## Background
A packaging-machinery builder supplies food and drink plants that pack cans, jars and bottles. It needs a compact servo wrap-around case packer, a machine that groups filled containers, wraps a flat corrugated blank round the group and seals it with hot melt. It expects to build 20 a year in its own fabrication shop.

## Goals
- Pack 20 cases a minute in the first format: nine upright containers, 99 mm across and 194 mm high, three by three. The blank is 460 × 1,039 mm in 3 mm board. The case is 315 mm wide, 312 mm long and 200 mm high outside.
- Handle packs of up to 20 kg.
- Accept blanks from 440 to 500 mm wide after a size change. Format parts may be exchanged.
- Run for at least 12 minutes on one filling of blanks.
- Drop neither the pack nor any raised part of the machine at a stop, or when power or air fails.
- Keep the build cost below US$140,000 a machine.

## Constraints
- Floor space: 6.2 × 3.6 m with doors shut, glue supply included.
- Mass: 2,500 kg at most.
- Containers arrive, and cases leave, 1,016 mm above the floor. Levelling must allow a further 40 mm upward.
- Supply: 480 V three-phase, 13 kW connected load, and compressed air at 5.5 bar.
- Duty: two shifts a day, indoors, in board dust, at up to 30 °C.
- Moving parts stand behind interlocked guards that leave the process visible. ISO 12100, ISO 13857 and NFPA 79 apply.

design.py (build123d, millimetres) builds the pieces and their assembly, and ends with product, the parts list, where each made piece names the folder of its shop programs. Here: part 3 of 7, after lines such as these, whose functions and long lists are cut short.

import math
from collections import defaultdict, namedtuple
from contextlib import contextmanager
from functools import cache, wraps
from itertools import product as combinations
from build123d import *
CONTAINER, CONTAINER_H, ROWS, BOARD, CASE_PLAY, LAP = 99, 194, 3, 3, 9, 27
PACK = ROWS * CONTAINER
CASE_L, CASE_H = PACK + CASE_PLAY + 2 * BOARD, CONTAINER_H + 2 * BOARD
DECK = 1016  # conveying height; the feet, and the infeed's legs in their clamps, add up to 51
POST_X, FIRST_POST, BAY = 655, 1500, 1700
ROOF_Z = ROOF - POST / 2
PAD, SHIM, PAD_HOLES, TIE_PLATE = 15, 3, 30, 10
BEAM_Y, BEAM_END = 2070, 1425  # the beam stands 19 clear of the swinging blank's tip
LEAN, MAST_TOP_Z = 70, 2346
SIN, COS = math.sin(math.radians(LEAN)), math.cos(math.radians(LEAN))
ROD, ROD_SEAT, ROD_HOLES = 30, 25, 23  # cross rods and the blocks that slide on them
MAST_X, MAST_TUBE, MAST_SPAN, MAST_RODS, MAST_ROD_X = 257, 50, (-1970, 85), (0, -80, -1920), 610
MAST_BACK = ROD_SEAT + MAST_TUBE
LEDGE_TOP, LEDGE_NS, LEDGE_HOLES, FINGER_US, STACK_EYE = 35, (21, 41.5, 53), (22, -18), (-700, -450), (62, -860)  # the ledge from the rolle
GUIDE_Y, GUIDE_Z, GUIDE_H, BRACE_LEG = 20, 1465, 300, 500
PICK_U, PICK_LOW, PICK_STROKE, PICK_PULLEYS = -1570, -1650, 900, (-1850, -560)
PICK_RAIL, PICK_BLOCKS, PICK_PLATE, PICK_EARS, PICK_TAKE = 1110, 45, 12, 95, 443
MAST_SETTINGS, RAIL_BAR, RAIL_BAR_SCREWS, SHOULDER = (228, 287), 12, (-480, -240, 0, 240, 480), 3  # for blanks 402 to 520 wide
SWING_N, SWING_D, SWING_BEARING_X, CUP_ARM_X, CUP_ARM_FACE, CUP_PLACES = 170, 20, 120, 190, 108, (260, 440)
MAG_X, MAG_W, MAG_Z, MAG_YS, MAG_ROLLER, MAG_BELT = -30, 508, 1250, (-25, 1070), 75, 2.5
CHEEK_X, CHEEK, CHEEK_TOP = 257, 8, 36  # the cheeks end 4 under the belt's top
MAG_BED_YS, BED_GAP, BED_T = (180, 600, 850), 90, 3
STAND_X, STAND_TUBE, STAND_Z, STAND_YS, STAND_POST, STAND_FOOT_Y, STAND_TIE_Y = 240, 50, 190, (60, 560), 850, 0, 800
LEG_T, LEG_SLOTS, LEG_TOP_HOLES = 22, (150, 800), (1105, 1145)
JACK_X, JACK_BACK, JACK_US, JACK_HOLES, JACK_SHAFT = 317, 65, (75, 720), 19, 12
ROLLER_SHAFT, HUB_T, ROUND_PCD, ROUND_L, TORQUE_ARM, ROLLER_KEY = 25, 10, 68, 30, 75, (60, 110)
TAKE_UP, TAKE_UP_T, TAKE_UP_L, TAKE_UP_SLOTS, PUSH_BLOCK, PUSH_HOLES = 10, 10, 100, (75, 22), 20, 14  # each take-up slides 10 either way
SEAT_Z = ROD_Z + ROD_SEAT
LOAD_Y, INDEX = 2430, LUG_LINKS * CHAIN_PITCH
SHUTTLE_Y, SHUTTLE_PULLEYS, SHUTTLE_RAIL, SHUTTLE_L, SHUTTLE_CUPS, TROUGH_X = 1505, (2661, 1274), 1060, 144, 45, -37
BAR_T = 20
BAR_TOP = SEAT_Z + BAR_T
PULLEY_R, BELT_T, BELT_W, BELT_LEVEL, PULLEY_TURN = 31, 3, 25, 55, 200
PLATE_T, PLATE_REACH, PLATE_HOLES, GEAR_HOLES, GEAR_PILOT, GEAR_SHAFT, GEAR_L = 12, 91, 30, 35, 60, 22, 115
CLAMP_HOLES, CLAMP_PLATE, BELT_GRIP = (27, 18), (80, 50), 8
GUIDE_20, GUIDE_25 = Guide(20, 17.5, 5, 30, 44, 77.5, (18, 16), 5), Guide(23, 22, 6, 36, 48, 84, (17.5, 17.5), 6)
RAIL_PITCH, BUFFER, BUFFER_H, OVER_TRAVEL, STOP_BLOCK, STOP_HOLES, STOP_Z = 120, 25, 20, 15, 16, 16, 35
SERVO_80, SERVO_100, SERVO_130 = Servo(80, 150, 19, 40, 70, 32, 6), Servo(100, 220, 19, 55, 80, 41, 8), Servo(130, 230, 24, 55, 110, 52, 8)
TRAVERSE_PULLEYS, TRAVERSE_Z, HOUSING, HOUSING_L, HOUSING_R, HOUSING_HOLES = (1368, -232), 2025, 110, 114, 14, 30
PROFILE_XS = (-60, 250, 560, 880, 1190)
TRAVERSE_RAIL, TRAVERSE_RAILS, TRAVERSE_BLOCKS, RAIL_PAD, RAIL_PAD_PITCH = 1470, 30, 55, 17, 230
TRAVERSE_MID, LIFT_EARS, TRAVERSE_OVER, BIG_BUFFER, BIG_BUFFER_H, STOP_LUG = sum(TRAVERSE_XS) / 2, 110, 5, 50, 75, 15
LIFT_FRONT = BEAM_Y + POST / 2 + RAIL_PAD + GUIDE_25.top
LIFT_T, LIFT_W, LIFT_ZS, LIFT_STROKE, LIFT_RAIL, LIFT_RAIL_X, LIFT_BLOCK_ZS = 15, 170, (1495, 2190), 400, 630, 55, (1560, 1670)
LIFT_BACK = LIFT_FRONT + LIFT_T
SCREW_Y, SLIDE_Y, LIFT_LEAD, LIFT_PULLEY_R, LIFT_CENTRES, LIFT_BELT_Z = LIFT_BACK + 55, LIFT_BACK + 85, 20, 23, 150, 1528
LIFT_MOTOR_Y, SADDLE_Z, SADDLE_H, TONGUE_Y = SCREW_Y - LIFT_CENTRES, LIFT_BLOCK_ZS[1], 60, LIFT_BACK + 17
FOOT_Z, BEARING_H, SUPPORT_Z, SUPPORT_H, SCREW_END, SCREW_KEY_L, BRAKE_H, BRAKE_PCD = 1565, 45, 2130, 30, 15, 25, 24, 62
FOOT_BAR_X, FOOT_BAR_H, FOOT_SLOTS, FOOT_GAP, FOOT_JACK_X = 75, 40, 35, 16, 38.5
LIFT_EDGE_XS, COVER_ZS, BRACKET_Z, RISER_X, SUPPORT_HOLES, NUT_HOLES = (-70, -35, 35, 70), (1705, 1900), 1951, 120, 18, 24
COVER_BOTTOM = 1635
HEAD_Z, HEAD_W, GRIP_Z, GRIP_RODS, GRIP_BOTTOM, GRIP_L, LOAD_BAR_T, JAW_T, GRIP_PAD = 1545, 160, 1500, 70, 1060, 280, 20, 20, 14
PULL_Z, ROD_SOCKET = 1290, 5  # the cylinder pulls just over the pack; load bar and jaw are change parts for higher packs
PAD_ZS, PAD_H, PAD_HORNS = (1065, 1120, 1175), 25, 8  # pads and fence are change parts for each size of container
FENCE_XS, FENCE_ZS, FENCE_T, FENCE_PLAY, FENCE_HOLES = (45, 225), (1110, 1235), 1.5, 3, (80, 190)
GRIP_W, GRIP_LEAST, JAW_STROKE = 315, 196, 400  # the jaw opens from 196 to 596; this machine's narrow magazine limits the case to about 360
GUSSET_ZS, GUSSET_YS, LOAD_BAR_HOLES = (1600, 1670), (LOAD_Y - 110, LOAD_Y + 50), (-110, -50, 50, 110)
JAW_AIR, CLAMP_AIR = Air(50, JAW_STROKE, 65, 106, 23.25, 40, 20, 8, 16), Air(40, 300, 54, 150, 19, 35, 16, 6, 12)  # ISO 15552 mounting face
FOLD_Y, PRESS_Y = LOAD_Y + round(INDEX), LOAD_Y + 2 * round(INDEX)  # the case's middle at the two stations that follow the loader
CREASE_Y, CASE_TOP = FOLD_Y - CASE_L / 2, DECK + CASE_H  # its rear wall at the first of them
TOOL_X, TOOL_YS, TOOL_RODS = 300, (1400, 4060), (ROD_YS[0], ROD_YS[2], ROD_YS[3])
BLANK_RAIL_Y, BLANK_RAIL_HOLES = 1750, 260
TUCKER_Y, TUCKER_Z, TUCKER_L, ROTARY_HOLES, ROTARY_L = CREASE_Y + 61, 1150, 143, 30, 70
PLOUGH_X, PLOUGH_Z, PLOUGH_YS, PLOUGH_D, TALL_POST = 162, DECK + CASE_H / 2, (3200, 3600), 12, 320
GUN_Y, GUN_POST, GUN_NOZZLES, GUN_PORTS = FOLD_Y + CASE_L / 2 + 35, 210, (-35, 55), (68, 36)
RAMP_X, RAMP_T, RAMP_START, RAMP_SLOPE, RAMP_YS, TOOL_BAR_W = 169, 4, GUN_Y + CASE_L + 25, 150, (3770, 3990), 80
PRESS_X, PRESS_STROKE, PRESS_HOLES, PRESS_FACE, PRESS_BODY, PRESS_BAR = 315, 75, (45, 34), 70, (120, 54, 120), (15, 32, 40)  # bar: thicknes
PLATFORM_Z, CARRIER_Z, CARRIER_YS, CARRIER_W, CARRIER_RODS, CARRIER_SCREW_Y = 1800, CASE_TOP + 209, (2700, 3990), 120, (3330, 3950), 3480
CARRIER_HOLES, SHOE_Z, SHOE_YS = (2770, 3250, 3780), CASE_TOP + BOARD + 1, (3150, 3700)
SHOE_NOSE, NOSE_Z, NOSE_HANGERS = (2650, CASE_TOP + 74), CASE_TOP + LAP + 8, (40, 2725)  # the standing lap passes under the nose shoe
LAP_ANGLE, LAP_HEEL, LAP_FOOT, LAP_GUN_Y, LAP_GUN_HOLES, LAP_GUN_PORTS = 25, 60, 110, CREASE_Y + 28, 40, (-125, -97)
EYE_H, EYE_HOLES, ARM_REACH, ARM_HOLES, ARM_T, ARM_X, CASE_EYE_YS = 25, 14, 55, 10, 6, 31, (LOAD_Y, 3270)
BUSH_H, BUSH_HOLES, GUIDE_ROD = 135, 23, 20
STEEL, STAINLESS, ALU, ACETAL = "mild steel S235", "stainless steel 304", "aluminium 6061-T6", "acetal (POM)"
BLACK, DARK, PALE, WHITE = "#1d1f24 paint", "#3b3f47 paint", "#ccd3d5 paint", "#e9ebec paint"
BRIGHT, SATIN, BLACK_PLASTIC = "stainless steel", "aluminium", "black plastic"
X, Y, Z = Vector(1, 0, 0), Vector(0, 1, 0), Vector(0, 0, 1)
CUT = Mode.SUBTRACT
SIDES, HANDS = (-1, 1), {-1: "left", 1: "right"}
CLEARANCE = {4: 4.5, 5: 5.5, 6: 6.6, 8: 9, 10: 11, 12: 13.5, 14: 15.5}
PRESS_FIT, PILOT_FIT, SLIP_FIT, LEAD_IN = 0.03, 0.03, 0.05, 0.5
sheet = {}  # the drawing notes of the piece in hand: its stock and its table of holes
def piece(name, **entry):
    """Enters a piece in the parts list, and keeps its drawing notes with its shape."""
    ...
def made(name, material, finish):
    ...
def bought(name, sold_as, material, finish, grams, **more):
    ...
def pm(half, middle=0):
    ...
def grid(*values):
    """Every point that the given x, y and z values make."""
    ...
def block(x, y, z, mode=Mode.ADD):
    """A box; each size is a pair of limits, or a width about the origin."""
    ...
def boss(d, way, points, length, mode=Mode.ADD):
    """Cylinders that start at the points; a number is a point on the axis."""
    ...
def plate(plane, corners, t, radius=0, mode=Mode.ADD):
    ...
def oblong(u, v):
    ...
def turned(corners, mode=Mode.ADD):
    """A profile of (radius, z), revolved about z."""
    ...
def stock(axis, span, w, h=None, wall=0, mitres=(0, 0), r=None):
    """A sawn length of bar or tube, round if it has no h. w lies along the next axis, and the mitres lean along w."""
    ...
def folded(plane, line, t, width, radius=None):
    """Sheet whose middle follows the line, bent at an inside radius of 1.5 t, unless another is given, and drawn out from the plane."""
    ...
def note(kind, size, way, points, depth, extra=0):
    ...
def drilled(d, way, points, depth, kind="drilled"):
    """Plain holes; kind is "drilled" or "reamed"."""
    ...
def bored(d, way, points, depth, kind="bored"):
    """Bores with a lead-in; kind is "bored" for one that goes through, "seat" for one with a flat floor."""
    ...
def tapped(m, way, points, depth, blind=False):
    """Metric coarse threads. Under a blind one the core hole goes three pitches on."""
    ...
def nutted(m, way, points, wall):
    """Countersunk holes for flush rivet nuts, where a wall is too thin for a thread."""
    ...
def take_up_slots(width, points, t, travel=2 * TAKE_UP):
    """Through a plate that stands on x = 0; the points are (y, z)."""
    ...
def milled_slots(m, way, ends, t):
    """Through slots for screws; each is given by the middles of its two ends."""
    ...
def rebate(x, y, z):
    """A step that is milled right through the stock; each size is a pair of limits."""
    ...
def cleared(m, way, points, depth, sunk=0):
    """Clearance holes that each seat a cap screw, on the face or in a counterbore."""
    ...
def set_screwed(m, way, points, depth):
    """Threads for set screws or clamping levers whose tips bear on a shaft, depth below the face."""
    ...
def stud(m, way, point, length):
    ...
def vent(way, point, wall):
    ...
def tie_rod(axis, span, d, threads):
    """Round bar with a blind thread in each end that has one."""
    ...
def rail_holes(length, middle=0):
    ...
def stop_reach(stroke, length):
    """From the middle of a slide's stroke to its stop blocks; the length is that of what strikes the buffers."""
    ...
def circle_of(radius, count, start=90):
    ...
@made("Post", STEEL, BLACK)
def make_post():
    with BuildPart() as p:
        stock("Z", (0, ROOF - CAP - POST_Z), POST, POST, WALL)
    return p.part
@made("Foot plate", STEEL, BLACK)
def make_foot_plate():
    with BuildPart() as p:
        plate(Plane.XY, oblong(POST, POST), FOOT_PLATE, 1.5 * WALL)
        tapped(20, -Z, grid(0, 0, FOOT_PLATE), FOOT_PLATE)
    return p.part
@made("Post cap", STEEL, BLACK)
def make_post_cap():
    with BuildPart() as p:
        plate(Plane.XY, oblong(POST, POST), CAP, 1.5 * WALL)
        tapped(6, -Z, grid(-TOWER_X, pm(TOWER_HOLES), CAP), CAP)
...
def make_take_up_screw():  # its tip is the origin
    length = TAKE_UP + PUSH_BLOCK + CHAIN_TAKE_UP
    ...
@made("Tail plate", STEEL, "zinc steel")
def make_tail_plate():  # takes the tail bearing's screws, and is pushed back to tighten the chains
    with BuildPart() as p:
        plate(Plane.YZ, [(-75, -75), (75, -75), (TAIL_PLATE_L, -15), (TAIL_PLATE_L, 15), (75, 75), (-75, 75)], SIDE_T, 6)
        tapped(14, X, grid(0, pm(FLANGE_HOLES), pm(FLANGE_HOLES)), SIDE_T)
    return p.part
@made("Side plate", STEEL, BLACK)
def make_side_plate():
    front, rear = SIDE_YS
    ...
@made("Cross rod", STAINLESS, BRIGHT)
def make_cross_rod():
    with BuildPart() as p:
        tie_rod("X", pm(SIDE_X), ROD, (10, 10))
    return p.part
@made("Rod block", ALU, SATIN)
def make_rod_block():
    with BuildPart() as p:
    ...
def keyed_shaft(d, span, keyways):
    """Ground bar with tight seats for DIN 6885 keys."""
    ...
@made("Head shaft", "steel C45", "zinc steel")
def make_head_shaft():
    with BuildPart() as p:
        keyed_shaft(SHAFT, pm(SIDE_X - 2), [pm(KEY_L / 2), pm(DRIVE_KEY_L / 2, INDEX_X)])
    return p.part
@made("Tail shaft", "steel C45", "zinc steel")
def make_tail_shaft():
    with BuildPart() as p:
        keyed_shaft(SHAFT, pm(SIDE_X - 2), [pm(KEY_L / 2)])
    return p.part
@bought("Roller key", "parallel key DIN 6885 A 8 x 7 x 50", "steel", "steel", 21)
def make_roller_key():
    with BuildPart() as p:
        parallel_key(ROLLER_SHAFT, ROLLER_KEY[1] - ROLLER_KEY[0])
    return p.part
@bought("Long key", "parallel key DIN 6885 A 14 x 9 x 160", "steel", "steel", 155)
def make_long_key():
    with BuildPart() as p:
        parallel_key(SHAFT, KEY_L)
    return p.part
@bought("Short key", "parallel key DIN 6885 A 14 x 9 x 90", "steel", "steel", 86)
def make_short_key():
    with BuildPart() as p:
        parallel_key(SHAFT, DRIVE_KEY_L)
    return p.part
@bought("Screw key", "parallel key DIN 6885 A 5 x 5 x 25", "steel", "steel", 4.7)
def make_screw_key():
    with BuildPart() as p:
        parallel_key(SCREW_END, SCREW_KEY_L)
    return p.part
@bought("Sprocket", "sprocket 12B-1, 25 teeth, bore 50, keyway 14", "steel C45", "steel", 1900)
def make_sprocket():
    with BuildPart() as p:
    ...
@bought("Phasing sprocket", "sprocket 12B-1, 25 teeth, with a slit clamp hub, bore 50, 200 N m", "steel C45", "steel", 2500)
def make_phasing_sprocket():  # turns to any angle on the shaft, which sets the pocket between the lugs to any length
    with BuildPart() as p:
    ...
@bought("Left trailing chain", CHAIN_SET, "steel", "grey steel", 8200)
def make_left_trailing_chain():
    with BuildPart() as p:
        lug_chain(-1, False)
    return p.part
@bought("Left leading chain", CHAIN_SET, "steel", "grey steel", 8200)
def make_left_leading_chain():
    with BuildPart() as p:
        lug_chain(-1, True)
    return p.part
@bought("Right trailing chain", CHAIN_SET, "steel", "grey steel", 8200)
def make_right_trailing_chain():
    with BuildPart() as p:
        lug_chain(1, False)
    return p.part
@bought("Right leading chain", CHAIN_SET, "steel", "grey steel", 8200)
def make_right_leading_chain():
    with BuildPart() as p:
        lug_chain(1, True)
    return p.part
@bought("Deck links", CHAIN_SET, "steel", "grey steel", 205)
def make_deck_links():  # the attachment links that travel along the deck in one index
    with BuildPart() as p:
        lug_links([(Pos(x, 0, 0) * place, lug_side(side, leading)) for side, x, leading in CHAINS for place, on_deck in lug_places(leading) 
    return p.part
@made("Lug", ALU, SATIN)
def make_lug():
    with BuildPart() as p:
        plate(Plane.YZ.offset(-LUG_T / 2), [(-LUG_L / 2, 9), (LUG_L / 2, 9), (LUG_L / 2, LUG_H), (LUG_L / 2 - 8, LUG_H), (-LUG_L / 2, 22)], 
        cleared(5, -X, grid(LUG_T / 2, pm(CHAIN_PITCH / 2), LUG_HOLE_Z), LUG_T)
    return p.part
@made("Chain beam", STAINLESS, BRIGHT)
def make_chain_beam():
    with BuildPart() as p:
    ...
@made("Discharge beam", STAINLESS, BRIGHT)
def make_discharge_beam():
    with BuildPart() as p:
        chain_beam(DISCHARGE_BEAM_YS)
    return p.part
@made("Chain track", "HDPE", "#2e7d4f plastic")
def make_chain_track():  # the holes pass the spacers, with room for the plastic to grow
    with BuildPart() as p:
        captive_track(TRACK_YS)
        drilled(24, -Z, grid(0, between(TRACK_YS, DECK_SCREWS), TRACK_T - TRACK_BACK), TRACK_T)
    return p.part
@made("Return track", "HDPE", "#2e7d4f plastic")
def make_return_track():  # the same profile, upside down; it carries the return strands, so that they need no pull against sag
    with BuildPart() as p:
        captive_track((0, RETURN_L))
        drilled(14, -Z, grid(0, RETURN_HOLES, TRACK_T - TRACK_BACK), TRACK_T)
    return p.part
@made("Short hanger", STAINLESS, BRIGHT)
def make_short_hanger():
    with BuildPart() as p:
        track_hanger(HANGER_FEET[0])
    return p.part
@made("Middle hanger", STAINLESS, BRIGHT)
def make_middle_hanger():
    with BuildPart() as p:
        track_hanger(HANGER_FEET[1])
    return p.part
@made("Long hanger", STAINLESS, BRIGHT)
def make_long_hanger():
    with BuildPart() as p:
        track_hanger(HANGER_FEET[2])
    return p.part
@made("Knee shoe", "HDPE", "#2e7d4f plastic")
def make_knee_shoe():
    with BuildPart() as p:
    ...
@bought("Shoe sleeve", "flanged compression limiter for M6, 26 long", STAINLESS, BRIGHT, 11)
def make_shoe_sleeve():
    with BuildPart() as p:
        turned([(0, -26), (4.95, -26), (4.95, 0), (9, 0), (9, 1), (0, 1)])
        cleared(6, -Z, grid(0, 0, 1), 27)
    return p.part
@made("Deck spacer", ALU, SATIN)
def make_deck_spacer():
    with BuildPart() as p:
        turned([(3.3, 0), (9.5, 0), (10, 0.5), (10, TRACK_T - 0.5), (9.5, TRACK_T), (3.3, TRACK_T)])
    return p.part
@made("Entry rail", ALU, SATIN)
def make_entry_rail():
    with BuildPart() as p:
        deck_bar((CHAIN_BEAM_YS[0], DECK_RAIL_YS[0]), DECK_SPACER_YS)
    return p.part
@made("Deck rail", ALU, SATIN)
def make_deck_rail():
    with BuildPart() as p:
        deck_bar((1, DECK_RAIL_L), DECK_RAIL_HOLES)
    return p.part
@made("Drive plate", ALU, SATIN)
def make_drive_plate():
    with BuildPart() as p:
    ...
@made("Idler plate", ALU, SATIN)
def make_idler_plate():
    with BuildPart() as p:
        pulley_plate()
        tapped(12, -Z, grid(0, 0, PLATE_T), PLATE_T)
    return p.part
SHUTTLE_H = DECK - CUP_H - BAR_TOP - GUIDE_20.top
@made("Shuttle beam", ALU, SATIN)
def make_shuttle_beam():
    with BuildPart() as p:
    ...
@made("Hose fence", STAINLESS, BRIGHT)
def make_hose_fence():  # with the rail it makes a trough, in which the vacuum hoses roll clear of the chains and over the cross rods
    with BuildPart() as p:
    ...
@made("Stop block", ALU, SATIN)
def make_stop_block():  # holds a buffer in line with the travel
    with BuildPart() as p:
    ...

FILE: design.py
@made("Shuttle", ALU, SATIN)
def make_shuttle():
    flank = PULLEY_R - BELT_GRIP
    with BuildPart() as p:
        plate(Plane.XY, oblong(2 * flank, SHUTTLE_L), SHUTTLE_H, 3)
        cleared(5, -Z, grid(pm(GUIDE_20.holes[1]), pm(GUIDE_20.holes[0]), SHUTTLE_H), SHUTTLE_H, 6)
        tapped(10, -Z, grid(0, pm(SHUTTLE_CUPS), SHUTTLE_H), 22, blind=True)
        for side in (-1, 1):  # the vacuum reaches each cup through a port in the end
            tapped(10, Y * -side, grid(0, SHUTTLE_L / 2 * side, SHUTTLE_H / 2 + 2), 24, blind=True)
        tapped(5, -X, grid(flank, pm(CLAMP_HOLES[0]), pm(CLAMP_HOLES[1], SHUTTLE_H / 2)), 15, blind=True)
    return p.part


@made("Belt cap", ALU, SATIN)
def make_belt_cap():  # on the belt's smooth back
    with BuildPart() as p:
        plate(Plane.XY, oblong(*CLAMP_PLATE), 6, 3)
        cleared(5, -Z, grid(pm(CLAMP_HOLES[0]), pm(CLAMP_HOLES[1]), 6), 6)
    return p.part


# ---------------------------------------------------------------- mast and blank pick
@made("Mast rod", STAINLESS, BRIGHT)
def make_mast_rod():
    with BuildPart() as p:
        tie_rod("X", pm(MAST_ROD_X - SHIM), ROD, (10, 10))
    return p.part


PICK_MID = PICK_LOW + PICK_STROKE / 2
PICK_BELT_X = -MAST_X - MAST_TUBE / 2 - BELT_LEVEL
PICK_FRONT, PICK_STOPS = MAST_BACK + RAIL_BAR + GUIDE_20.top, stop_reach(PICK_STROKE, 2 * PICK_EARS)
PICK_BELT_N = PICK_FRONT - BELT_GRIP + PULLEY_R


@made("Mast beam", STEEL, DARK)
def make_mast_beam():
    with BuildPart() as p:
        half = MAST_TUBE / 2
        stock("Z", MAST_SPAN, MAST_TUBE, MAST_TUBE, 4)
        nutted(8, Y, grid(0, -half, [u for rod in MAST_RODS for u in pm(ROD_HOLES, rod)]), 4)
        nutted(5, Y, grid(0, -half, [u for finger in FINGER_US for u in pm(12, finger)]), 4)
        nutted(6, -Y, grid(0, half, [PICK_MID + u for u in RAIL_BAR_SCREWS]), 4)
        nutted(6, X, grid(-half, STACK_EYE[0] - ROD_SEAT - half, pm(ARM_HOLES, STACK_EYE[1])), 4)
        nutted(8, X, grid(-half, PICK_BELT_N - PLATE_REACH - ROD_SEAT - half, [u for pulley in PICK_PULLEYS for u in pm(PLATE_HOLES, pulley)]), 4)
    return p.part


@made("Rail bar", ALU, SATIN)
def make_rail_bar():  # the pick rail's milled seat and shoulder; it is set true on shim foil when the mast stands
    half, t = PICK_STOPS + 12, RAIL_BAR + SHOULDER
    step = (t / 2 - SHOULDER, t / 2)
    with BuildPart() as p:
        stock("X", pm(half), MAST_TUBE, t)
        rebate(pm(half), (-GUIDE_20.w / 2, 28), step)
        for side in SIDES:
            rebate((side * PICK_RAIL / 2, side * (half + 3)), pm(MAST_TUBE / 2), step)
        tapped(GUIDE_20.screw, -Z, grid(rail_holes(PICK_RAIL), 0, step[0]), RAIL_BAR)
        tapped(6, -Z, grid(pm(PICK_STOPS), pm(STOP_HOLES), step[0]), RAIL_BAR)
        cleared(6, -Z, grid(RAIL_BAR_SCREWS, 0, step[0]), RAIL_BAR, 6.5)
    return p.part


def mast_front_y(z):
    return FIRST_POST + ROD_SEAT / SIN - (MAST_TOP_Z - z) * COS / SIN


@made("Side guide", STEEL, DARK)
def make_side_guide():
    with BuildPart() as p:
        stock("Y", (GUIDE_Y, mast_front_y(GUIDE_Z)), GUIDE_H, MAST_TUBE, 3, (0, 90 - LEAN))
        vent(Z, (0, 200, -GUIDE_H / 2), 3)
    return p.part


@made("Guide end", STEEL, BLACK)
def make_guide_end():
    with BuildPart() as p:
        plate(Plane.XZ, oblong(MAST_TUBE, GUIDE_H), 3, 4.5)
    return p.part


@made("Guide brace", STEEL, DARK)
def make_guide_brace():
    with BuildPart() as p:
        stock("Y", (0, 2 * BRACE_LEG * math.cos(math.radians(LEAN / 2))), 35, 35, 3, (LEAN / 2 - 90, 90 - LEAN / 2))
        vent(-X, (17.5, 400, 0), 3)
    return p.part


@made("Separator finger", "stainless spring steel 301", BRIGHT)
def make_separator_finger():  # holds the blank's edge by 8
    with BuildPart() as p:
        plate(Plane.XZ, [(-12, -22), (15, -22), (MAST_TUBE / 2 + 10, -8), (MAST_TUBE / 2 + 10, 8), (15, 22), (-12, 22)], 1, 3)
        cleared(5, Y, grid(0, -1, pm(12)), 1)
    return p.part


@made("Pick carriage", ALU, SATIN)
def make_pick_carriage():  # its slots let the mast beams, with their rails and the belt, be set to the blank's width
    near, far = MAST_SETTINGS[0] - GUIDE_20.holes[1], MAST_SETTINGS[1] + GUIDE_20.holes[1]
    belt = PICK_BELT_X - CLAMP_HOLES[1] + MAST_X - MAST_SETTINGS[1]
    rows = [u for mid in pm(PICK_BLOCKS) for u in pm(GUIDE_20.holes[0], mid)]
    inner, outer, tip = near - 8, far + 12, belt - 12
    with BuildPart() as p:
        top = [(tip, 45), (-outer, 45), (-outer, PICK_EARS), (-inner, PICK_EARS), (-inner, 45), (inner, 45), (inner, PICK_EARS), (outer, PICK_EARS)]
        plate(Plane.XZ.offset(-PICK_PLATE), top + [(x, -u) for x, u in top[::-1]], PICK_PLATE, 8)
        ends = [(near, far, u) for u in rows] + [(belt if abs(u) == CLAMP_HOLES[0] else -far, -near, u) for u in rows]
        milled_slots(5, -Y, [grid((a, b), PICK_PLATE, u) for a, b, u in ends], PICK_PLATE)
        across = [x for side in pm(MAST_X) for x in pm(GUIDE_20.holes[1], side)]
        note("slotted", 5, -Y, grid(across, PICK_PLATE, rows) + grid(pm(CLAMP_HOLES[1], PICK_BELT_X), PICK_PLATE, pm(CLAMP_HOLES[0])), PICK_PLATE)
        cleared(8, Y, grid(pm(SWING_BEARING_X), 0, pm(16)), PICK_PLATE)
    return p.part


@made("Swing bearing", ALU, SATIN)
def make_swing_bearing():
    with BuildPart() as p:
        seat = PICK_FRONT + PICK_PLATE - SWING_N
        plate(Plane.YZ.offset(-10), oblong((seat, 40), 80), 20, 3)
        bored(26 - PRESS_FIT, -X, grid(10, 0, 0), 20)
        tapped(6, -X, grid(10, pm(ROTARY_HOLES), pm(ROTARY_HOLES)), 20)
        tapped(8, Y, grid(0, seat, pm(16)), 16, blind=True)
    return p.part


@bought("Swing bush", "oil-filled bronze flanged bearing, bore 20, outside 26, 20 long, flange 32 x 3", "sintered bronze", "bronze", 35)
def make_swing_bush():
    with BuildPart() as p:
        turned([((SWING_D + 0.06) / 2, -7), (12.5, -7), (13, -6.5), (13, 10), (16, 10), (16, 13), ((SWING_D + 0.06) / 2, 13)])
    return p.part


@made("Swing shaft", STAINLESS, BRIGHT)
def make_swing_shaft():
    with BuildPart() as p:
        stock("X", pm(CUP_ARM_X + 12), SWING_D)
    return p.part


@made("Cup arm", ALU, SATIN)
def make_cup_arm():
    with BuildPart() as p:
        under = CUP_ARM_FACE - 20
        plate(Plane.YZ.offset(-10), [(-22, -22), (15, -22), (205, under), (470, under), (470, CUP_ARM_FACE), (195, CUP_ARM_FACE), (20, 22), (-22, 22)], 20, 8)
        drilled(SWING_D + 0.03, -X, grid(10, 0, 0), 20, "reamed")
        tapped(10, -Z, grid(0, CUP_PLACES, CUP_ARM_FACE), 20)
        set_screwed(8, Z, grid(0, 0, -22), 12)
    return p.part


# ---------------------------------------------------------------- magazine
def on_stand(station, u):
    """y and z of a point on the middle line of a stand post."""
    return STAND_YS[station] + u * COS, STAND_Z + u * SIN

@made("Stand leg", ALU, SATIN)
def make_stand_leg():
    with BuildPart() as p:
        stock("Y", (-20, LEG_TOP_HOLES[1] + 15), STAND_TUBE, LEG_T)
        with BuildSketch(Plane.YZ.offset(-LEG_T / 2)):  # slots for the height
            with Locations(*[(u, 0) for u in LEG_SLOTS]):
                SlotCenterToCenter(50, CLEARANCE[10])
        extrude(amount=LEG_T, mode=CUT)
        note("slotted", 10, -X, grid(LEG_T / 2, LEG_SLOTS, 0), LEG_T)
        sheet["slots"] = [(Vector(LEG_T / 2, u - 25, 0), Vector(LEG_T / 2, u + 25, 0), CLEARANCE[10], LEG_T, -X) for u in LEG_SLOTS]
        cleared(8, -X, grid(LEG_T / 2, LEG_TOP_HOLES, 0), LEG_T)
        tapped(8, -X, grid(LEG_T / 2, pm(18, JACK_US[1]), 0), LEG_T)
    return p.part


JACK_NECK = JACK_X - STAND_X - STAND_TUBE / 2


@bought("Screw jack", "bevel gear screw jack, M20 screw 670 long, 5 kN", "steel", SATIN, 2500)
def make_screw_jack():
    with BuildPart() as p:
        plate(Plane.YZ.offset(-JACK_NECK), oblong(56, 56), JACK_NECK + 28, 5)
        stud(20, Y, (0, 28, 0), JACK_US[1] - JACK_US[0] + 20)
        block((28, 50), 12, 12)  # square for the crank
        block((-JACK_NECK, 40 - JACK_NECK), JACK_SHAFT + 0.1, JACK_SHAFT + 0.1, CUT)
        tapped(5, X, grid(-JACK_NECK, pm(JACK_HOLES), pm(JACK_HOLES)), 10, blind=True)
    return p.part


@made("Jack nut", ALU, SATIN)
def make_jack_nut():
    with BuildPart() as p:
        plate(Plane.XZ.offset(-30), oblong(60, (-JACK_BACK - 25, 25)), 60, 3)
        tapped(20, Y, grid(0, -30, -JACK_BACK), 60)
        cleared(8, -X, grid(30, pm(18), 0), 60, 9)
    return p.part


@made("Jack shaft", STEEL, "blackened steel")
def make_jack_shaft():
    with BuildPart() as p:
        stock("X", pm(JACK_X - JACK_NECK + 40), JACK_SHAFT, JACK_SHAFT)
    return p.part


def bearing_seat(y, z, t):
    drilled(ROLLER_SHAFT + 5, X, grid(0, y, z), t)
    tapped(6, X, [Vector(0, y + dy, z + dz) for dy, dz in circle_of(ROUND_PCD / 2, 3, -90)], t)


def roller_seats(ys, z, t):
    """In a conveyor's side: the idler's take-up at the first y, the driven roller's bearing at the second."""
    take_up_slots(ROLLER_SHAFT + 5, [(ys[0], z)], t)
    tapped(8, X, grid(0, ys[0] + TAKE_UP_SLOTS[0], pm(TAKE_UP_SLOTS[1], z)), t)
    tapped(6, X, push_holes(ys[0] + TAKE_UP_L, z), t)
    bearing_seat(ys[1], z, t)


@made("Take-up plate", ALU, SATIN)
def make_take_up_plate():
    with BuildPart() as p:
        with BuildSketch(Plane.YZ):
            Circle(42)
            Polygon(*oblong((0, TAKE_UP_L), 84), align=None)
        extrude(amount=TAKE_UP_T)
        bearing_seat(0, 0, TAKE_UP_T)
        slots = [(TAKE_UP_SLOTS[0], z) for z in pm(TAKE_UP_SLOTS[1])]
        take_up_slots(CLEARANCE[8], slots, TAKE_UP_T)
        note("slotted", 8, X, [(0, y, z) for y, z in slots], TAKE_UP_T)
    return p.part


def at_nose(n, u):
    """y and z of a point that lies square to the mast and along it from the magazine's far roller."""
    return MAG_YS[1] + u * COS + n * SIN, MAG_Z + u * SIN - n * COS


LEDGE_SCREWS = [at_nose(sum(LEDGE_NS[1:]) / 2, u) for u in LEDGE_HOLES]


@made("Magazine cheek", ALU, WHITE)
def make_magazine_cheek():
    top, bottom, front = MAG_Z + CHEEK_TOP, MAG_Z - 42, LEDGE_NS[2]
    with BuildPart() as p:
        with BuildSketch(Plane.YZ):
            with Locations((MAG_YS[0], (top + bottom) / 2)):
                Circle((top - bottom) / 2)
            Polygon((MAG_YS[0], bottom), (MAG_YS[1], bottom), at_nose(front, -30), at_nose(front, LEDGE_TOP - 4), (MAG_YS[1], top), (MAG_YS[0], top), align=None)
        extrude(amount=CHEEK)
        roller_seats(MAG_YS, MAG_Z, CHEEK)
        tapped(8, X, [Vector(0, *on_stand(k, u)) for k in (0, 1) for u in LEG_TOP_HOLES] + grid(0, MAG_YS[1] - TORQUE_ARM * SIN, MAG_Z + TORQUE_ARM * COS), CHEEK)
        cleared(6, X, grid(0, MAG_BED_YS, MAG_Z + 10), CHEEK)
        cleared(5, X, [Vector(0, *point) for point in LEDGE_SCREWS], CHEEK)
    return p.part


@made("Blank ledge", "aluminium 6063-T6", SATIN)
def make_blank_ledge():  # a dead plate: its edge stands 0.5 off the belt, below the roller's crown, and it slopes down to the fingers
    edge, back, front = LEDGE_NS
    corners = [at_nose(n, u) for n, u in ((edge, LEDGE_TOP), (edge, LEDGE_TOP - 0.4), (back, 22.5), (back, -30), (front, -30), (front, LEDGE_TOP))]
    with BuildPart() as p:
        plate(Plane.YZ.offset(-CHEEK_X), corners, 2 * CHEEK_X)
        sheet["stock"] = dict(axis="X", span=pm(CHEEK_X), outline=corners)
        for side in SIDES:
            tapped(5, X * -side, [Vector(side * CHEEK_X, *point) for point in LEDGE_SCREWS], 12, blind=True)
    return p.part


def slider_bed(half, top, depth, span, ys, z):
    """A channel of sheet, open below, whose flanges take the side plates' screws."""
    flange, web = half - BED_T / 2, top - BED_T / 2
    folded(Plane.XZ.offset(-span[1]), [(-flange, top - depth), (-flange, web), (flange, web), (flange, top - depth)], BED_T, span[1] - span[0])
    for side in (-1, 1):
        nutted(6, X * -side, grid(side * half, ys, z), BED_T)


def roller_hub(tube, wall):
    radius = tube / 2 - wall - 0.1
    turned([(ROLLER_SHAFT / 2, 0), (radius - 1, 0), (radius, 1), (radius, HUB_T - 1), (radius - 1, HUB_T), (ROLLER_SHAFT / 2, HUB_T)])
    vent(Z, (radius - 9, 0, 0), HUB_T)  # for welding and plating


@made("Magazine bed", "galvanised steel DX51D", "zinc steel")
def make_magazine_bed():
    with BuildPart() as p:
        slider_bed(CHEEK_X, MAG_Z + MAG_ROLLER / 2, 45, (MAG_YS[0] + BED_GAP, MAG_YS[1] - 45), MAG_BED_YS, MAG_Z + 10)
    return p.part


@made("Magazine roller", STEEL, "zinc steel")
def make_magazine_roller():
    with BuildPart() as p:
        stock("X", pm(MAG_W / 2), MAG_ROLLER, wall=4)
    return p.part


@made("Magazine hub", STEEL, "zinc steel")
def make_magazine_hub():
    with BuildPart() as p:
        roller_hub(MAG_ROLLER, 4)
    return p.part


@made("Magazine axle", STEEL, "zinc steel")
def make_magazine_axle():
    with BuildPart() as p:
        stock("X", pm(CHEEK_X + CHEEK + TAKE_UP_T + ROUND_L + 10), ROLLER_SHAFT - SLIP_FIT)
    return p.part


@made("Magazine shaft", STEEL, "zinc steel")
def make_magazine_shaft():
    with BuildPart() as p:
        outer = CHEEK_X + CHEEK
        keyed_shaft(ROLLER_SHAFT, (-outer - WORM_SPAN[1] - 16, outer + ROUND_L + 10), [(-outer - ROLLER_KEY[1], -outer - ROLLER_KEY[0])])
    return p.part


@bought("Magazine belt", "endless PVC conveyor belt, green, 508 wide", "rubber", "#0b7a5c plastic", 3600)
def make_magazine_belt():
    with BuildPart() as p:
        belt_loop(MAG_YS[1] - MAG_YS[0], MAG_ROLLER / 2, MAG_BELT, MAG_W)
    return p.part


# ---------------------------------------------------------------- loader: x is measured from the middle of the carriage
@made("Traverse profile", "aluminium 6063-T6", SATIN)
def make_traverse_profile():
    with BuildPart() as p:
        groove = lambda z: [(45, z + 4), (42, z + 4), (42, z - 4), (45, z - 4)]
        half = [(45, 0), *groove(-22), *groove(-56), (45, -80), (37, -80), (37, -10)]
        corners = half + [(-y, z) for y, z in half[::-1]]
        span = (TRAVERSE_PULLEYS[1] + HOUSING_L / 2, TRAVERSE_PULLEYS[0] - HOUSING_L / 2)
        plate(Plane.YZ.offset(span[0]), corners, span[1] - span[0])
        sheet["stock"] = dict(axis="X", span=span, outline=corners)
        cleared(8, Z, grid(PROFILE_XS, 0, -10), 10)
    return p.part


def pulley_housing():
    half = HOUSING / 2
    stock("X", pm(HOUSING_L / 2), HOUSING, HOUSING, PLATE_T, r=HOUSING_R)
    cleared(8, Z, grid(pm(HOUSING_HOLES), 0, half - PLATE_T), PLATE_T)
    drilled(14, Z, grid(pm(HOUSING_HOLES), 0, -half), PLATE_T)  # for the key
    drilled(45, Y, grid(0, -half, 0), PLATE_T)


@made("Drive housing", ALU, SATIN)
def make_drive_housing():
    with BuildPart() as p:
        pulley_housing()
        bored(GEAR_PILOT + PILOT_FIT, -Y, grid(0, HOUSING / 2, 0), PLATE_T)
        cleared(6, Y, grid(pm(GEAR_HOLES), HOUSING / 2 - PLATE_T, pm(GEAR_HOLES)), PLATE_T)
        drilled(7, Y, grid(pm(GEAR_HOLES), -HOUSING / 2, pm(GEAR_HOLES)), PLATE_T + 1)  # for the key
        tapped(5, -X, grid(HOUSING_L / 2, pm(HOUSING / 2 - 6), 0), 10, blind=True)
    return p.part


@made("Idler housing", ALU, SATIN)
def make_idler_housing():
    with BuildPart() as p:
        pulley_housing()
        tapped(12, -Y, grid(0, HOUSING / 2, 0), PLATE_T)
        tapped(5, X, grid(-HOUSING_L / 2, pm(HOUSING / 2 - 6), 0), 10, blind=True)
    return p.part


@made("Housing lid", ALU, SATIN)
def make_housing_lid():
    with BuildPart() as p:
        plate(Plane.XY, oblong(HOUSING, HOUSING), 3, HOUSING_R)
        cleared(5, -Z, grid(pm(HOUSING / 2 - 6), 0, 3), 3)
    return p.part


@bought("Housing plug", "snap-in hole plug 45 for a wall of 12, black", "PA6", BLACK_PLASTIC, 11)
def make_housing_plug():
    with BuildPart() as p:
        turned([(0, 3), (8, 3), (10, 1.5), (22, 1.5), (24, 3), (27, 3), (28, 0), (22.4, 0), (22.4, -12.2), (22.9, -12.2), (22, -16), (21, -16), (21, -1), (0, -1)])
    return p.part


BEARING_SCREWS, FOOT_BAR_ZS, SUPPORT_SCREW_Z = (pm(20), pm(13, FOOT_Z + BEARING_H / 2)), pm(12, FOOT_Z - FOOT_BAR_H / 2), SUPPORT_Z + 9


@made("Lift plate", ALU, SATIN)
def make_lift_plate():  # the belt passes its notch, and its ears meet the traverse's buffers
    low, high = LIFT_ZS
    half = [(32, LIFT_BELT_Z + 18), (32, low), (LIFT_W / 2, low), (LIFT_W / 2, ROOF_Z - 50), (LIFT_EARS, ROOF_Z - 28), (LIFT_EARS, ROOF_Z + 28), (LIFT_W / 2, high)]
    with BuildPart() as p:
        plate(Plane.XZ.offset(-LIFT_BACK), half + [(-x, z) for x, z in half[::-1]], LIFT_T, 2)
        across = [x for side in pm(TRAVERSE_BLOCKS) for x in pm(GUIDE_25.holes[0], side)]
        cleared(6, -Y, grid(across, LIFT_BACK, [z for rail in pm(TRAVERSE_RAILS, ROOF_Z) for z in pm(GUIDE_25.holes[1], rail)]), LIFT_T, 6.5)
        cleared(6, -Y, grid(LIFT_EDGE_XS, LIFT_BACK, BRACKET_Z + LIFT_T / 2) + grid(pm(FOOT_BAR_X), LIFT_BACK, FOOT_BAR_ZS), LIFT_T, 6.5)
        cleared(8, Y, grid(BEARING_SCREWS[0], LIFT_FRONT, BEARING_SCREWS[1]), LIFT_T)
        tapped(5, -Y, grid(pm(LIFT_RAIL_X), LIFT_BACK, rail_holes(LIFT_RAIL, SUPPORT_Z - LIFT_RAIL / 2)), LIFT_T)
        tapped(6, -Y, grid(pm(NUT_HOLES), LIFT_BACK, SUPPORT_SCREW_Z), LIFT_T)
        set_screwed(6, -Y, grid(pm(FOOT_JACK_X), LIFT_BACK, FOOT_Z + LIFT_T / 2), LIFT_T + FOOT_GAP)  # they push the motor away, to tighten the belt
        for side in (-1, 1):
            tapped(5, X * -side, grid(side * LIFT_W / 2, LIFT_FRONT + LIFT_T / 2, COVER_ZS), 10, blind=True)
    return p.part


@made("Traverse carriage", ALU, SATIN)
def make_traverse_carriage():
    with BuildPart() as p:
        plate(Plane.XY.offset(BRACKET_Z), oblong((-100, RISER_X + 42), (BEAM_Y - HOUSING / 2, LIFT_FRONT)), LIFT_T, 3)
        cleared(5, Z, grid(pm(CLAMP_HOLES[0], RISER_X), pm(CLAMP_HOLES[1], BEAM_Y), BRACKET_Z), LIFT_T)
        tapped(6, -Y, grid(LIFT_EDGE_XS, LIFT_FRONT, BRACKET_Z + LIFT_T / 2), 14, blind=True)
    return p.part


RISER_H = TRAVERSE_Z - PULLEY_R - BELT_T - BRACKET_Z - LIFT_T


@made("Belt riser", ALU, SATIN)
def make_belt_riser():
    with BuildPart() as p:
        stock("X", pm(CLAMP_PLATE[0] / 2), CLAMP_PLATE[1], RISER_H)
        drilled(CLEARANCE[5], -Z, grid(pm(CLAMP_HOLES[0]), pm(CLAMP_HOLES[1]), RISER_H / 2), RISER_H)
    return p.part


@made("Belt nut plate", STEEL, "zinc steel")
def make_belt_nut_plate():
    with BuildPart() as p:
        plate(Plane.XY, oblong(*CLAMP_PLATE), 8, 3)
        tapped(5, Z, grid(pm(CLAMP_HOLES[0]), pm(CLAMP_HOLES[1]), 0), 8)
    return p.part


@made("Foot bar", ALU, SATIN)
def make_foot_bar():
    with BuildPart() as p:
        stock("Y", (LIFT_MOTOR_Y - 55, LIFT_FRONT), FOOT_BAR_H, LIFT_T)
        tapped(6, -Y, grid(0, LIFT_FRONT, [z - FOOT_Z + FOOT_BAR_H / 2 for z in FOOT_BAR_ZS]), 14, blind=True)
        tapped(6, -Z, grid(0, pm(FOOT_SLOTS, LIFT_MOTOR_Y), FOOT_BAR_H / 2), 14, blind=True)
    return p.part


@made("Lift foot", ALU, SATIN)
def make_lift_foot():  # carries the motor, and slides 8 either way on the foot bars
    top = FOOT_Z + LIFT_T
    seats = grid(pm(FOOT_BAR_X), pm(FOOT_SLOTS, LIFT_MOTOR_Y), top)
    with BuildPart() as p:
        plate(Plane.XY.offset(FOOT_Z), oblong(LIFT_W - 2, (LIFT_MOTOR_Y - 55, LIFT_FRONT - FOOT_GAP)), LIFT_T, 4)
        bored(SERVO_100.pilot + PILOT_FIT, -Z, grid(0, LIFT_MOTOR_Y, top), LIFT_T)
        tapped(8, -Z, grid(pm(SERVO_100.holes), pm(SERVO_100.holes, LIFT_MOTOR_Y), top), LIFT_T)
        milled_slots(6, -Z, [(seat - Y * 8, seat + Y * 8) for seat in seats], LIFT_T)
        note("slotted", 6, -Z, seats, LIFT_T)
    return p.part


@made("Bearing block", ALU, SATIN)
def make_bearing_block():  # its bore and its foot are milled in one set-up, and the foot sits on the face that carries the rails
    with BuildPart() as p:
        plate(Plane.XY.offset(FOOT_Z), oblong(62, (LIFT_BACK, SCREW_Y + 27)), BEARING_H, 2)
        bored(40 + PILOT_FIT, Z, grid(0, SCREW_Y, FOOT_Z), BEARING_H)
        tapped(5, Z, grid(pm(SUPPORT_HOLES), pm(SUPPORT_HOLES, SCREW_Y), FOOT_Z), 12, blind=True)
        tapped(8, Y, grid(BEARING_SCREWS[0], LIFT_BACK, BEARING_SCREWS[1]), 18, blind=True)
    return p.part


@made("Screw support", ALU, SATIN)
def make_screw_support():  # also the lift's upper stop
    with BuildPart() as p:
        plate(Plane.XY.offset(SUPPORT_Z), oblong(62, (LIFT_BACK, SCREW_Y + 24)), SUPPORT_H, 2)
        bored(32 - PRESS_FIT, -Z, grid(0, SCREW_Y, BRAKE_Z), 10, "seat")
        drilled(27, -Z, grid(0, SCREW_Y, BRAKE_Z), SUPPORT_H)
        tapped(4, -Z, [Vector(x, SCREW_Y + y, BRAKE_Z) for x, y in circle_of(BRAKE_PCD / 2, 3, -90)], 10, blind=True)
        cleared(6, -Y, grid(pm(NUT_HOLES), SCREW_Y + 24, SUPPORT_SCREW_Z), SCREW_Y + 24 - LIFT_BACK)
    return p.part


@made("Lift cover", "aluminium 5052-H32", "#a9adb2 paint")
def make_lift_cover():
    with BuildPart() as p:
        side, front = LIFT_W / 2 + 1, LIFT_MOTOR_Y - 65
        folded(Plane.XY.offset(COVER_BOTTOM), [(-side, LIFT_BACK), (-side, front), (side, front), (side, LIFT_BACK)], 2, BRACKET_Z - COVER_BOTTOM - 6)
        plate(Plane.XZ.offset(-front - 1), oblong((-25, 35), (COVER_BOTTOM + 55, BRACKET_Z - 20)), 2, 6, CUT)
        plate(Plane.YZ.offset(side - 1), oblong(pm(40, LIFT_MOTOR_Y), pm(18, FOOT_Z + LIFT_T + SERVO_100.length - 45)), 2, 6, CUT)  # for the motor's plugs
        for way in (X, -X):
            cleared(5, way, grid(-way.X * (side + 1), LIFT_FRONT + LIFT_T / 2, COVER_ZS), 2)
    return p.part


def block_holes(xs, zs):
    return [(x, z) for side in xs for x in pm(GUIDE_20.holes[1], side) for mid in zs for z in pm(GUIDE_20.holes[0], mid)]


@made("Lift saddle", ALU, SATIN)
def make_lift_saddle():  # its tongue carries a buffer for each end of the stroke
    top, front = SADDLE_Z + SADDLE_H / 2, LIFT_BACK + GUIDE_20.top
    with BuildPart() as p:
        with BuildSketch(Plane.XY.offset(top - SADDLE_H)) as shape:
            Polygon(*oblong(HEAD_W, (front, SLIDE_Y)), align=None)
            Polygon(*oblong(40, (LIFT_BACK + 3, front)), align=None)
            fillet(shape.vertices().filter_by(lambda v: abs(v.X) < 30), 10)
        extrude(amount=SADDLE_H)
        bored(36 + PILOT_FIT, -Z, grid(0, SCREW_Y, top), SADDLE_H)
        tapped(6, -Z, grid(pm(NUT_HOLES), SCREW_Y, top) + grid(0, TONGUE_Y, top), 14, blind=True)
        tapped(6, Z, grid(0, TONGUE_Y, top - SADDLE_H), 14, blind=True)
        drilled(CLEARANCE[5], -Y, [Vector(x, SLIDE_Y, z) for x, z in block_holes(pm(LIFT_RAIL_X), [SADDLE_Z])], SLIDE_Y - front)
    return p.part


@made("Lift spacer", ALU, SATIN)
def make_lift_spacer():  # on each lower carriage; with the upper ones, 110 above, they take the head's overhang as forces
    front = LIFT_BACK + GUIDE_20.top
    with BuildPart() as p:
        plate(Plane.XY.offset(-25), oblong(GUIDE_20.block_w, (front, SLIDE_Y)), 50, 2)
        drilled(CLEARANCE[5], -Y, [Vector(x, SLIDE_Y, z) for x, z in block_holes([0], [0])], SLIDE_Y - front)
    return p.part


@made("Lift slide", ALU, SATIN)
def make_lift_slide():
    with BuildPart() as p:
        plate(Plane.XZ.offset(-SLIDE_Y - LIFT_T), oblong(HEAD_W, (LIFT_BLOCK_ZS[0] - 28, SADDLE_Z + SADDLE_H / 2)), LIFT_T, 2)
        cleared(5, -Y, [Vector(x, SLIDE_Y + LIFT_T, z) for x, z in block_holes(pm(LIFT_RAIL_X), LIFT_BLOCK_ZS)], LIFT_T, 7)
        for side in (-1, 1):
            tapped(6, X * -side, grid(side * HEAD_W / 2, SLIDE_Y + LIFT_T / 2, GUSSET_ZS), 14, blind=True)
    return p.part


@made("Head plate", ALU, SATIN)
def make_head_plate():
    with BuildPart() as p:
        plate(Plane.XY.offset(HEAD_Z), oblong(HEAD_W, (SLIDE_Y + LIFT_T, LOAD_Y + GRIP_L / 2)), LIFT_T, 2)
        cleared(8, -Z, grid(0, [LOAD_Y + y for y in LOAD_BAR_HOLES], HEAD_Z + LIFT_T), LIFT_T)
        for side in (-1, 1):
            tapped(6, X * -side, grid(side * HEAD_W / 2, GUSSET_YS, HEAD_Z + LIFT_T / 2), 14, blind=True)
    return p.part


@made("Head gusset", ALU, SATIN)
def make_head_gusset():
    with BuildPart() as p:
        plate(Plane.YZ, [(SLIDE_Y - 4, HEAD_Z - 4), (LOAD_Y + 80, HEAD_Z - 4), (LOAD_Y + 80, HEAD_Z + 22), (SLIDE_Y + 25, 1690), (SLIDE_Y - 4, 1690)], 8, 4)
        cleared(6, X, grid(0, SLIDE_Y + LIFT_T / 2, GUSSET_ZS) + grid(0, GUSSET_YS, HEAD_Z + LIFT_T / 2), 8)
    return p.part


FENCE_ARM_Z = FENCE_ZS[1] + FENCE_T + BAR_T / 2


def gripper_plate(x, top, t):
    plate(Plane.YZ.offset(x), oblong(GRIP_L, (GRIP_BOTTOM, top)), t, 8)
    plate(Plane.YZ.offset(x), oblong(GRIP_L - 90, (PULL_Z + 55, GRIP_Z - 55)), t, 20, CUT)


@made("Load bar", ALU, "#6d6c66 paint")
def make_load_bar():
    with BuildPart() as p:
        face = LOAD_BAR_T / 2
        gripper_plate(-face, HEAD_Z, LOAD_BAR_T)
        drilled(JAW_AIR.collar + 0.5, -X, grid(face, 0, PULL_Z), LOAD_BAR_T)
        cleared(JAW_AIR.screw, -X, grid(face, pm(JAW_AIR.holes), pm(JAW_AIR.holes, PULL_Z)), LOAD_BAR_T)
        bored(25 + PILOT_FIT, -X, grid(face, pm(GRIP_RODS), GRIP_Z), ROD_SOCKET, "seat")
        cleared(10, X, grid(-face, pm(GRIP_RODS), GRIP_Z), LOAD_BAR_T - ROD_SOCKET)
        cleared(8, X, grid(-face, pm(18), FENCE_ARM_Z), LOAD_BAR_T)
        tapped(8, -Z, grid(0, LOAD_BAR_HOLES, HEAD_Z), 16, blind=True)
    return p.part


@made("Jaw", ALU, SATIN)
def make_jaw():
    with BuildPart() as p:
        gripper_plate(0, HEAD_Z - 8, JAW_T)
        drilled(27, X, grid(0, pm(GRIP_RODS), GRIP_Z), JAW_T)
        tapped(JAW_AIR.thread, X, grid(0, 0, PULL_Z), JAW_T)
        tapped(5, X, [Vector(0, rod + y, GRIP_Z + z) for rod in pm(GRIP_RODS) for y, z in circle_of(25.5, 4, 45)], JAW_T)
    return p.part


@made("Grip pad", "foam", "black rubber")
def make_grip_pad():  # firm closed-cell EPDM: a pocket for each row, which gives 3.5 under the grip and so evens out the rows
    radius = CONTAINER / 2 + 2.5
    with BuildPart() as p:
        plate(Plane.XY, oblong((0, GRIP_PAD + PAD_HORNS), GRIP_L - 10), PAD_H)
        boss(2 * radius, Z, grid(GRIP_PAD + radius, [(k - (ROWS - 1) / 2) * CONTAINER for k in range(ROWS)], 0), PAD_H, CUT)
    return p.part


@made("Fence arm", ALU, SATIN)
def make_fence_arm():
    with BuildPart() as p:
        stock("X", (LOAD_BAR_T / 2, FENCE_XS[1]), 60, BAR_T)
        tapped(8, X, grid(LOAD_BAR_T / 2, pm(18), 0), 18, blind=True)
        tapped(6, Z, grid(FENCE_HOLES, pm(18), -BAR_T / 2), BAR_T)
    return p.part


@made("Pack fence", STAINLESS, BRIGHT)
def make_pack_fence():  # its cheeks keep the middle containers in line, and go into the case with the pack
    cheek, roof = (PACK + FENCE_PLAY + FENCE_T) / 2, FENCE_ZS[1] + FENCE_T / 2
    with BuildPart() as p:
        folded(Plane.YZ.offset(FENCE_XS[0]), [(-cheek, FENCE_ZS[0]), (-cheek, roof), (cheek, roof), (cheek, FENCE_ZS[0])], FENCE_T, FENCE_XS[1] - FENCE_XS[0])
        cleared(6, Z, grid(FENCE_HOLES, pm(18), FENCE_ZS[1]), FENCE_T)
    return p.part


@made("Jaw rod", "hardened shaft steel", "chrome")
def make_jaw_rod():  # from precision shaft 25 g6, which comes hardened, chromed and ground to size
    with BuildPart() as p:
        tie_rod("X", (0, ROD_SOCKET + 2 * GRIP_PAD + GRIP_LEAST + JAW_STROKE + 10), 25, (10, 0))
        chamfer(p.edges().filter_by(GeomType.CIRCLE).filter_by(lambda edge: edge.radius > 10), LEAD_IN)
    return p.part


# ---------------------------------------------------------------- forming and sealing
@made("Tool bar", ALU, SATIN)
def make_tool_bar():
    with BuildPart() as p:
        stock("Y", TOOL_YS, BAR_T, TOOL_BAR_W)
        cleared(6, X, grid(-TOOL_BAR_W / 2, RAMP_YS, 0), TOOL_BAR_W)
        tapped(8, -Z, grid(0, [y for rod in TOOL_RODS for y in pm(ROD_HOLES, rod)], BAR_T / 2), BAR_T)
        tapped(6, -Z, grid(0, pm(BLANK_RAIL_HOLES, BLANK_RAIL_Y), BAR_T / 2) + grid(pm(ROTARY_HOLES), pm(ROTARY_HOLES, TUCKER_Y), BAR_T / 2), BAR_T)
        tapped(6, -Z, grid(ARM_X, [y for eye in CASE_EYE_YS for y in pm(ARM_HOLES, eye)], BAR_T / 2), BAR_T)
        cleared(8, Z, grid(0, [*PLOUGH_YS, GUN_Y], -BAR_T / 2) + grid(pm(PRESS_X - TOOL_X), pm(PRESS_HOLES[0], PRESS_Y), -BAR_T / 2), BAR_T)
    return p.part


@made("Blank rail", STAINLESS, BRIGHT)
def make_blank_rail():
    with BuildPart() as p:
        folded(Plane.XZ.offset(-350), [(20, BAR_TOP + 1.5), (-32, BAR_TOP + 1.5), (-32, DECK - 1.5), (-80, DECK - 1.5)], 3, 700)
        cleared(6, -Z, grid(0, pm(BLANK_RAIL_HOLES), BAR_TOP + 3), 3)
    return p.part


@made("Tucker shaft", STAINLESS, BRIGHT)
def make_tucker_shaft():
    with BuildPart() as p:
        stock("Z", (BAR_TOP + 2, TUCKER_Z), SWING_D)
    return p.part


@made("Tucker blade", STAINLESS, BRIGHT)
def make_tucker_blade():  # folds the rear flap while the case stands, and holds it until the plough covers it
    with BuildPart() as p:
        plate(Plane.XY, [(-22, 22), (-22, -30), (-12, -TUCKER_L), (12, -TUCKER_L), (22, -30), (22, 22)], 8, 11)
    return p.part


@made("Tall post", ALU, SATIN)
def make_tall_post():
    with BuildPart() as p:
        stock("Z", (0, TALL_POST), 30, 30)
        tapped(8, Z, grid(0, 0, 0), 16, blind=True)
        tapped(8, -Z, grid(0, 0, TALL_POST), 16, blind=True)
        drilled(PLOUGH_D + 0.2, -X, grid(15, 0, PLOUGH_Z - BAR_TOP), 30)
        set_screwed(8, Y, grid(0, -15, PLOUGH_Z - BAR_TOP), 15 - PLOUGH_D / 2)
    return p.part


@made("Gun post", ALU, SATIN)
def make_gun_post():
    with BuildPart() as p:
        tie_rod("Z", (0, GUN_POST), 30, (8, 8))
    return p.part


@made("Press post", ALU, SATIN)
def make_press_post():
    with BuildPart() as p:
        tie_rod("Z", (BAR_TOP, PLOUGH_Z - PRESS_BODY[1] / 2), 30, (8, 8))
    return p.part


PLOUGH_LINE, PLOUGH_BEND = [(240, CREASE_Y + 50), (PLOUGH_X, CREASE_Y + 100), (PLOUGH_X, PRESS_Y + CASE_L / 2 + 10)], 30


@made("Plough", STAINLESS, BRIGHT)
def make_plough():  # begins just beyond the tucked flap's tip, and runs between the beads and through the press
    with BuildPart() as p:
        with BuildLine() as path:
            FilletPolyline(*PLOUGH_LINE[::-1], radius=PLOUGH_BEND)
        with BuildSketch(Plane((*PLOUGH_LINE[-1], 0), z_dir=Y)):
            Circle(PLOUGH_D / 2)
        sweep(path=path.wire())
    return p.part


@made("Plough stem", STAINLESS, BRIGHT)
def make_plough_stem():
    with BuildPart() as p:
        stock("X", (PLOUGH_X + PLOUGH_D / 2, TOOL_X + 25), PLOUGH_D)
    return p.part


@bought("Glue gun", "electric hot melt gun, two nozzles, 240 V 150 W, valve 24 V, with thermostat and thermal fuse, on an insulated arm", "aluminium", SATIN, 1100)
def make_glue_gun():
    with BuildPart() as p:
        block((-70, 15), 30, (0, 10))
        block((-112, -55), 44, (-55, 85))
        boss(12, -X, grid(-112, 0, GUN_NOZZLES), 18)  # one bead for the bottom flap, one for the top flap
        boss(20, X, grid(-55, 0, GUN_PORTS[0]), 12)  # hose
        boss(12, X, grid(-55, 0, GUN_PORTS[1]), 12)  # plug
        cleared(8, -Z, grid(0, 0, 10), 10)
    return p.part


@bought("Lap gun", "electric hot melt gun, six nozzles in a row at 52, 240 V 400 W, valves 24 V, with thermostat and thermal fuse, on insulating posts", "aluminium", SATIN, 2300)
def make_lap_gun():  # glues the top panel's rear edge over its whole width while the case stands
    with BuildPart() as p:
        boss(24, -Z, grid(pm(LAP_GUN_HOLES), 0, 0), 85)
        block(300, 40, (-140, -85))
        boss(12, -Z, grid([52 * (k - 2.5) for k in range(6)], -10, -140), 23)
        boss(20, X, grid(150, 0, LAP_GUN_PORTS[0]), 12)  # hose
        boss(12, X, grid(150, 0, LAP_GUN_PORTS[1]), 12)  # plug
        tapped(8, -Z, grid(pm(LAP_GUN_HOLES), 0, 0), 16, blind=True)
    return p.part


@made("Sensor arm", ALU, SATIN)
def make_sensor_arm():
    with BuildPart() as p:
        plate(Plane.XY, oblong((-9, ARM_REACH + 9), 44), ARM_T, 4)
        cleared(6, -Z, grid(0, pm(ARM_HOLES), ARM_T), ARM_T)
        tapped(5, -Z, grid(ARM_REACH, pm(EYE_HOLES), ARM_T), ARM_T)
    return p.part


@bought("Case eye", "photoelectric sensor with background suppression, 24 V, PNP, range 300, M8 plug", "PBT", BLACK_PLASTIC, 22)
def make_case_eye():
    with BuildPart() as p:
        plate(Plane.XY, oblong(16, 40), EYE_H, 3)
        boss(12, Z, EYE_H, 1.5)  # lens
        boss(8, Y, grid(0, 19, EYE_H / 2), 9)  # plug
        cleared(5, -Z, grid(0, pm(EYE_HOLES), EYE_H), EYE_H)
    return p.part


@made("Flap ramp", STAINLESS, BRIGHT)
def make_flap_ramp():  # turns the bottom flap up once the whole case has passed the gun
    with BuildPart() as p:
        start, end = RAMP_START, PRESS_Y + CASE_L / 2 + 12
        plate(Plane.YZ, [(start, SEAT_Z - 5), (end, SEAT_Z - 5), (end, DECK + 32), (start + RAMP_SLOPE, DECK + 32), (start, DECK - 8)], RAMP_T, 8)
        cleared(6, X, grid(0, RAMP_YS, SEAT_Z + BAR_T / 2), RAMP_T)
    return p.part


RAMP_REACH = TOOL_X - TOOL_BAR_W / 2 - RAMP_X - RAMP_T


@made("Ramp standoff", ALU, SATIN)
def make_ramp_standoff():
    with BuildPart() as p:
        tie_rod("X", pm(RAMP_REACH / 2), 20, (6, 6))
    return p.part


# The lap folder strikes forward and down, and ends with its foot flat on the lap
LAP_WAY = Vector(0, math.cos(math.radians(LAP_ANGLE)), -math.sin(math.radians(LAP_ANGLE)))
LAP_UP = X.cross(LAP_WAY)
LAP_HEEL_AT = Vector(0, CREASE_Y + LAP + 6 - LAP_FOOT, CASE_TOP + BOARD + 3)
LAP_FOLDER = LAP_HEEL_AT + LAP_UP * LAP_HEEL - LAP_WAY * (PRESS_STROKE + PRESS_FACE + 3)
LAP_SEAT = LAP_FOLDER + LAP_UP * PRESS_BODY[1] / 2
LAP_POST = (CARRIER_Z - LAP_SEAT.Z) / LAP_UP.Z


@made("Lap post", ALU, SATIN)
def make_lap_post():
    with BuildPart() as p:
        stock("Z", (0, LAP_POST), 30, mitres=(0, LAP_ANGLE))
        tapped(8, Z, grid(0, 0, 0), 16, blind=True)
        tapped(8, Vector(LAP_UP.Y, 0, -LAP_UP.Z), grid(0, 0, LAP_POST), 16, blind=True)
    return p.part


def press_taps():
    tapped(6, Z, grid(pm(PRESS_HOLES[0]), pm(PRESS_HOLES[1]), 0), 6)


@made("Press plate", ALU, SATIN)
def make_press_plate():  # one over each bead, with the plough between them
    t, height, middle = PRESS_BAR
    with BuildPart() as p:
        stock("X", pm(CASE_L / 2), height, t)
        tapped(6, Z, grid(pm(PRESS_HOLES[0]), PRESS_HOLES[1] - middle, -t / 2), t)
    return p.part


@made("Top plate", STAINLESS, BRIGHT)
def make_top_plate():  # its wings wipe the two top flaps down, for the side presses to squeeze
    with BuildPart() as p:
        folded(Plane.XZ.offset(-78), [(-181, 43), (-168, 3), (168, 3), (181, 43)], 6, 156)
        press_taps()
    return p.part


@made("Lap blade", STAINLESS, BRIGHT)
def make_lap_blade():  # waits 8 above the standing lap and 35 behind it, folds it forward on to the glued top panel and holds it there
    with BuildPart() as p:
        folded(Plane.YZ.offset(-140), [(-45, 3), (LAP_HEEL, 3), (LAP_HEEL - LAP_FOOT * LAP_UP.Y, 3 + LAP_FOOT * LAP_UP.Z)], 6, 280)
        press_taps()
    return p.part


@made("Carrier base", ALU, SATIN)
def make_carrier_base():
    with BuildPart() as p:
        stock("Y", CARRIER_YS, BAR_T, CARRIER_W)
        cleared(10, Z, grid(0, CARRIER_RODS, -BAR_T / 2), BAR_T)
        cleared(8, -Z, grid(0, SHOE_YS, BAR_T / 2) + grid(pm(NOSE_HANGERS[0]), NOSE_HANGERS[1], BAR_T / 2) + grid(pm(LAP_GUN_HOLES), LAP_GUN_Y, BAR_T / 2), BAR_T)
        cleared(8, -Z, grid(pm(PRESS_HOLES[0]), ((LAP_SEAT + LAP_UP * LAP_POST).Y, PRESS_Y), BAR_T / 2), BAR_T)
        tapped(20, -Z, grid(0, CARRIER_SCREW_Y, BAR_T / 2), BAR_T)
        for side in (-1, 1):
            tapped(8, X * -side, grid(side * CARRIER_W / 2, CARRIER_HOLES, 0), 16, blind=True)
    return p.part


@made("Carrier cheek", ALU, SATIN)
def make_carrier_cheek():
    with BuildPart() as p:
        with BuildSketch(Plane.YZ):
            Polygon((CARRIER_YS[0], -4), (CARRIER_YS[1], -4), (CARRIER_YS[1], 75), (CARRIER_YS[0], 170), align=None)
            for y, z, length, height in ((2900, 90, 280, 90), (3270, 76, 280, 66), (3660, 62, 280, 40)):
                with Locations((y, z)):
                    SlotOverall(length, height, mode=CUT)
        extrude(amount=8)
        cleared(8, X, grid(0, CARRIER_HOLES, BAR_T / 2), 8)
    return p.part


@made("Carrier rod", STAINLESS, BRIGHT)
def make_carrier_rod():
    with BuildPart() as p:
        tie_rod("Z", (0, 780), GUIDE_ROD, (10, 0))
    return p.part


@made("Guide bush", ACETAL, "white plastic")
def make_guide_bush():
    with BuildPart() as p:
        turned([(10.125, 0), (31.5, 0), (32.5, 1), (32.5, BUSH_H - 3), (29.5, BUSH_H), (10.125, BUSH_H)])
        tapped(6, Z, grid(pm(BUSH_HOLES), 0, 0), 18, blind=True)
    return p.part


@piece("Height screw", bought="ROD M20x650", material="steel", finish="zinc steel")
def make_height_screw():
    with BuildPart() as p:
        boss(20, -Z, 0, 650)
    return p.part
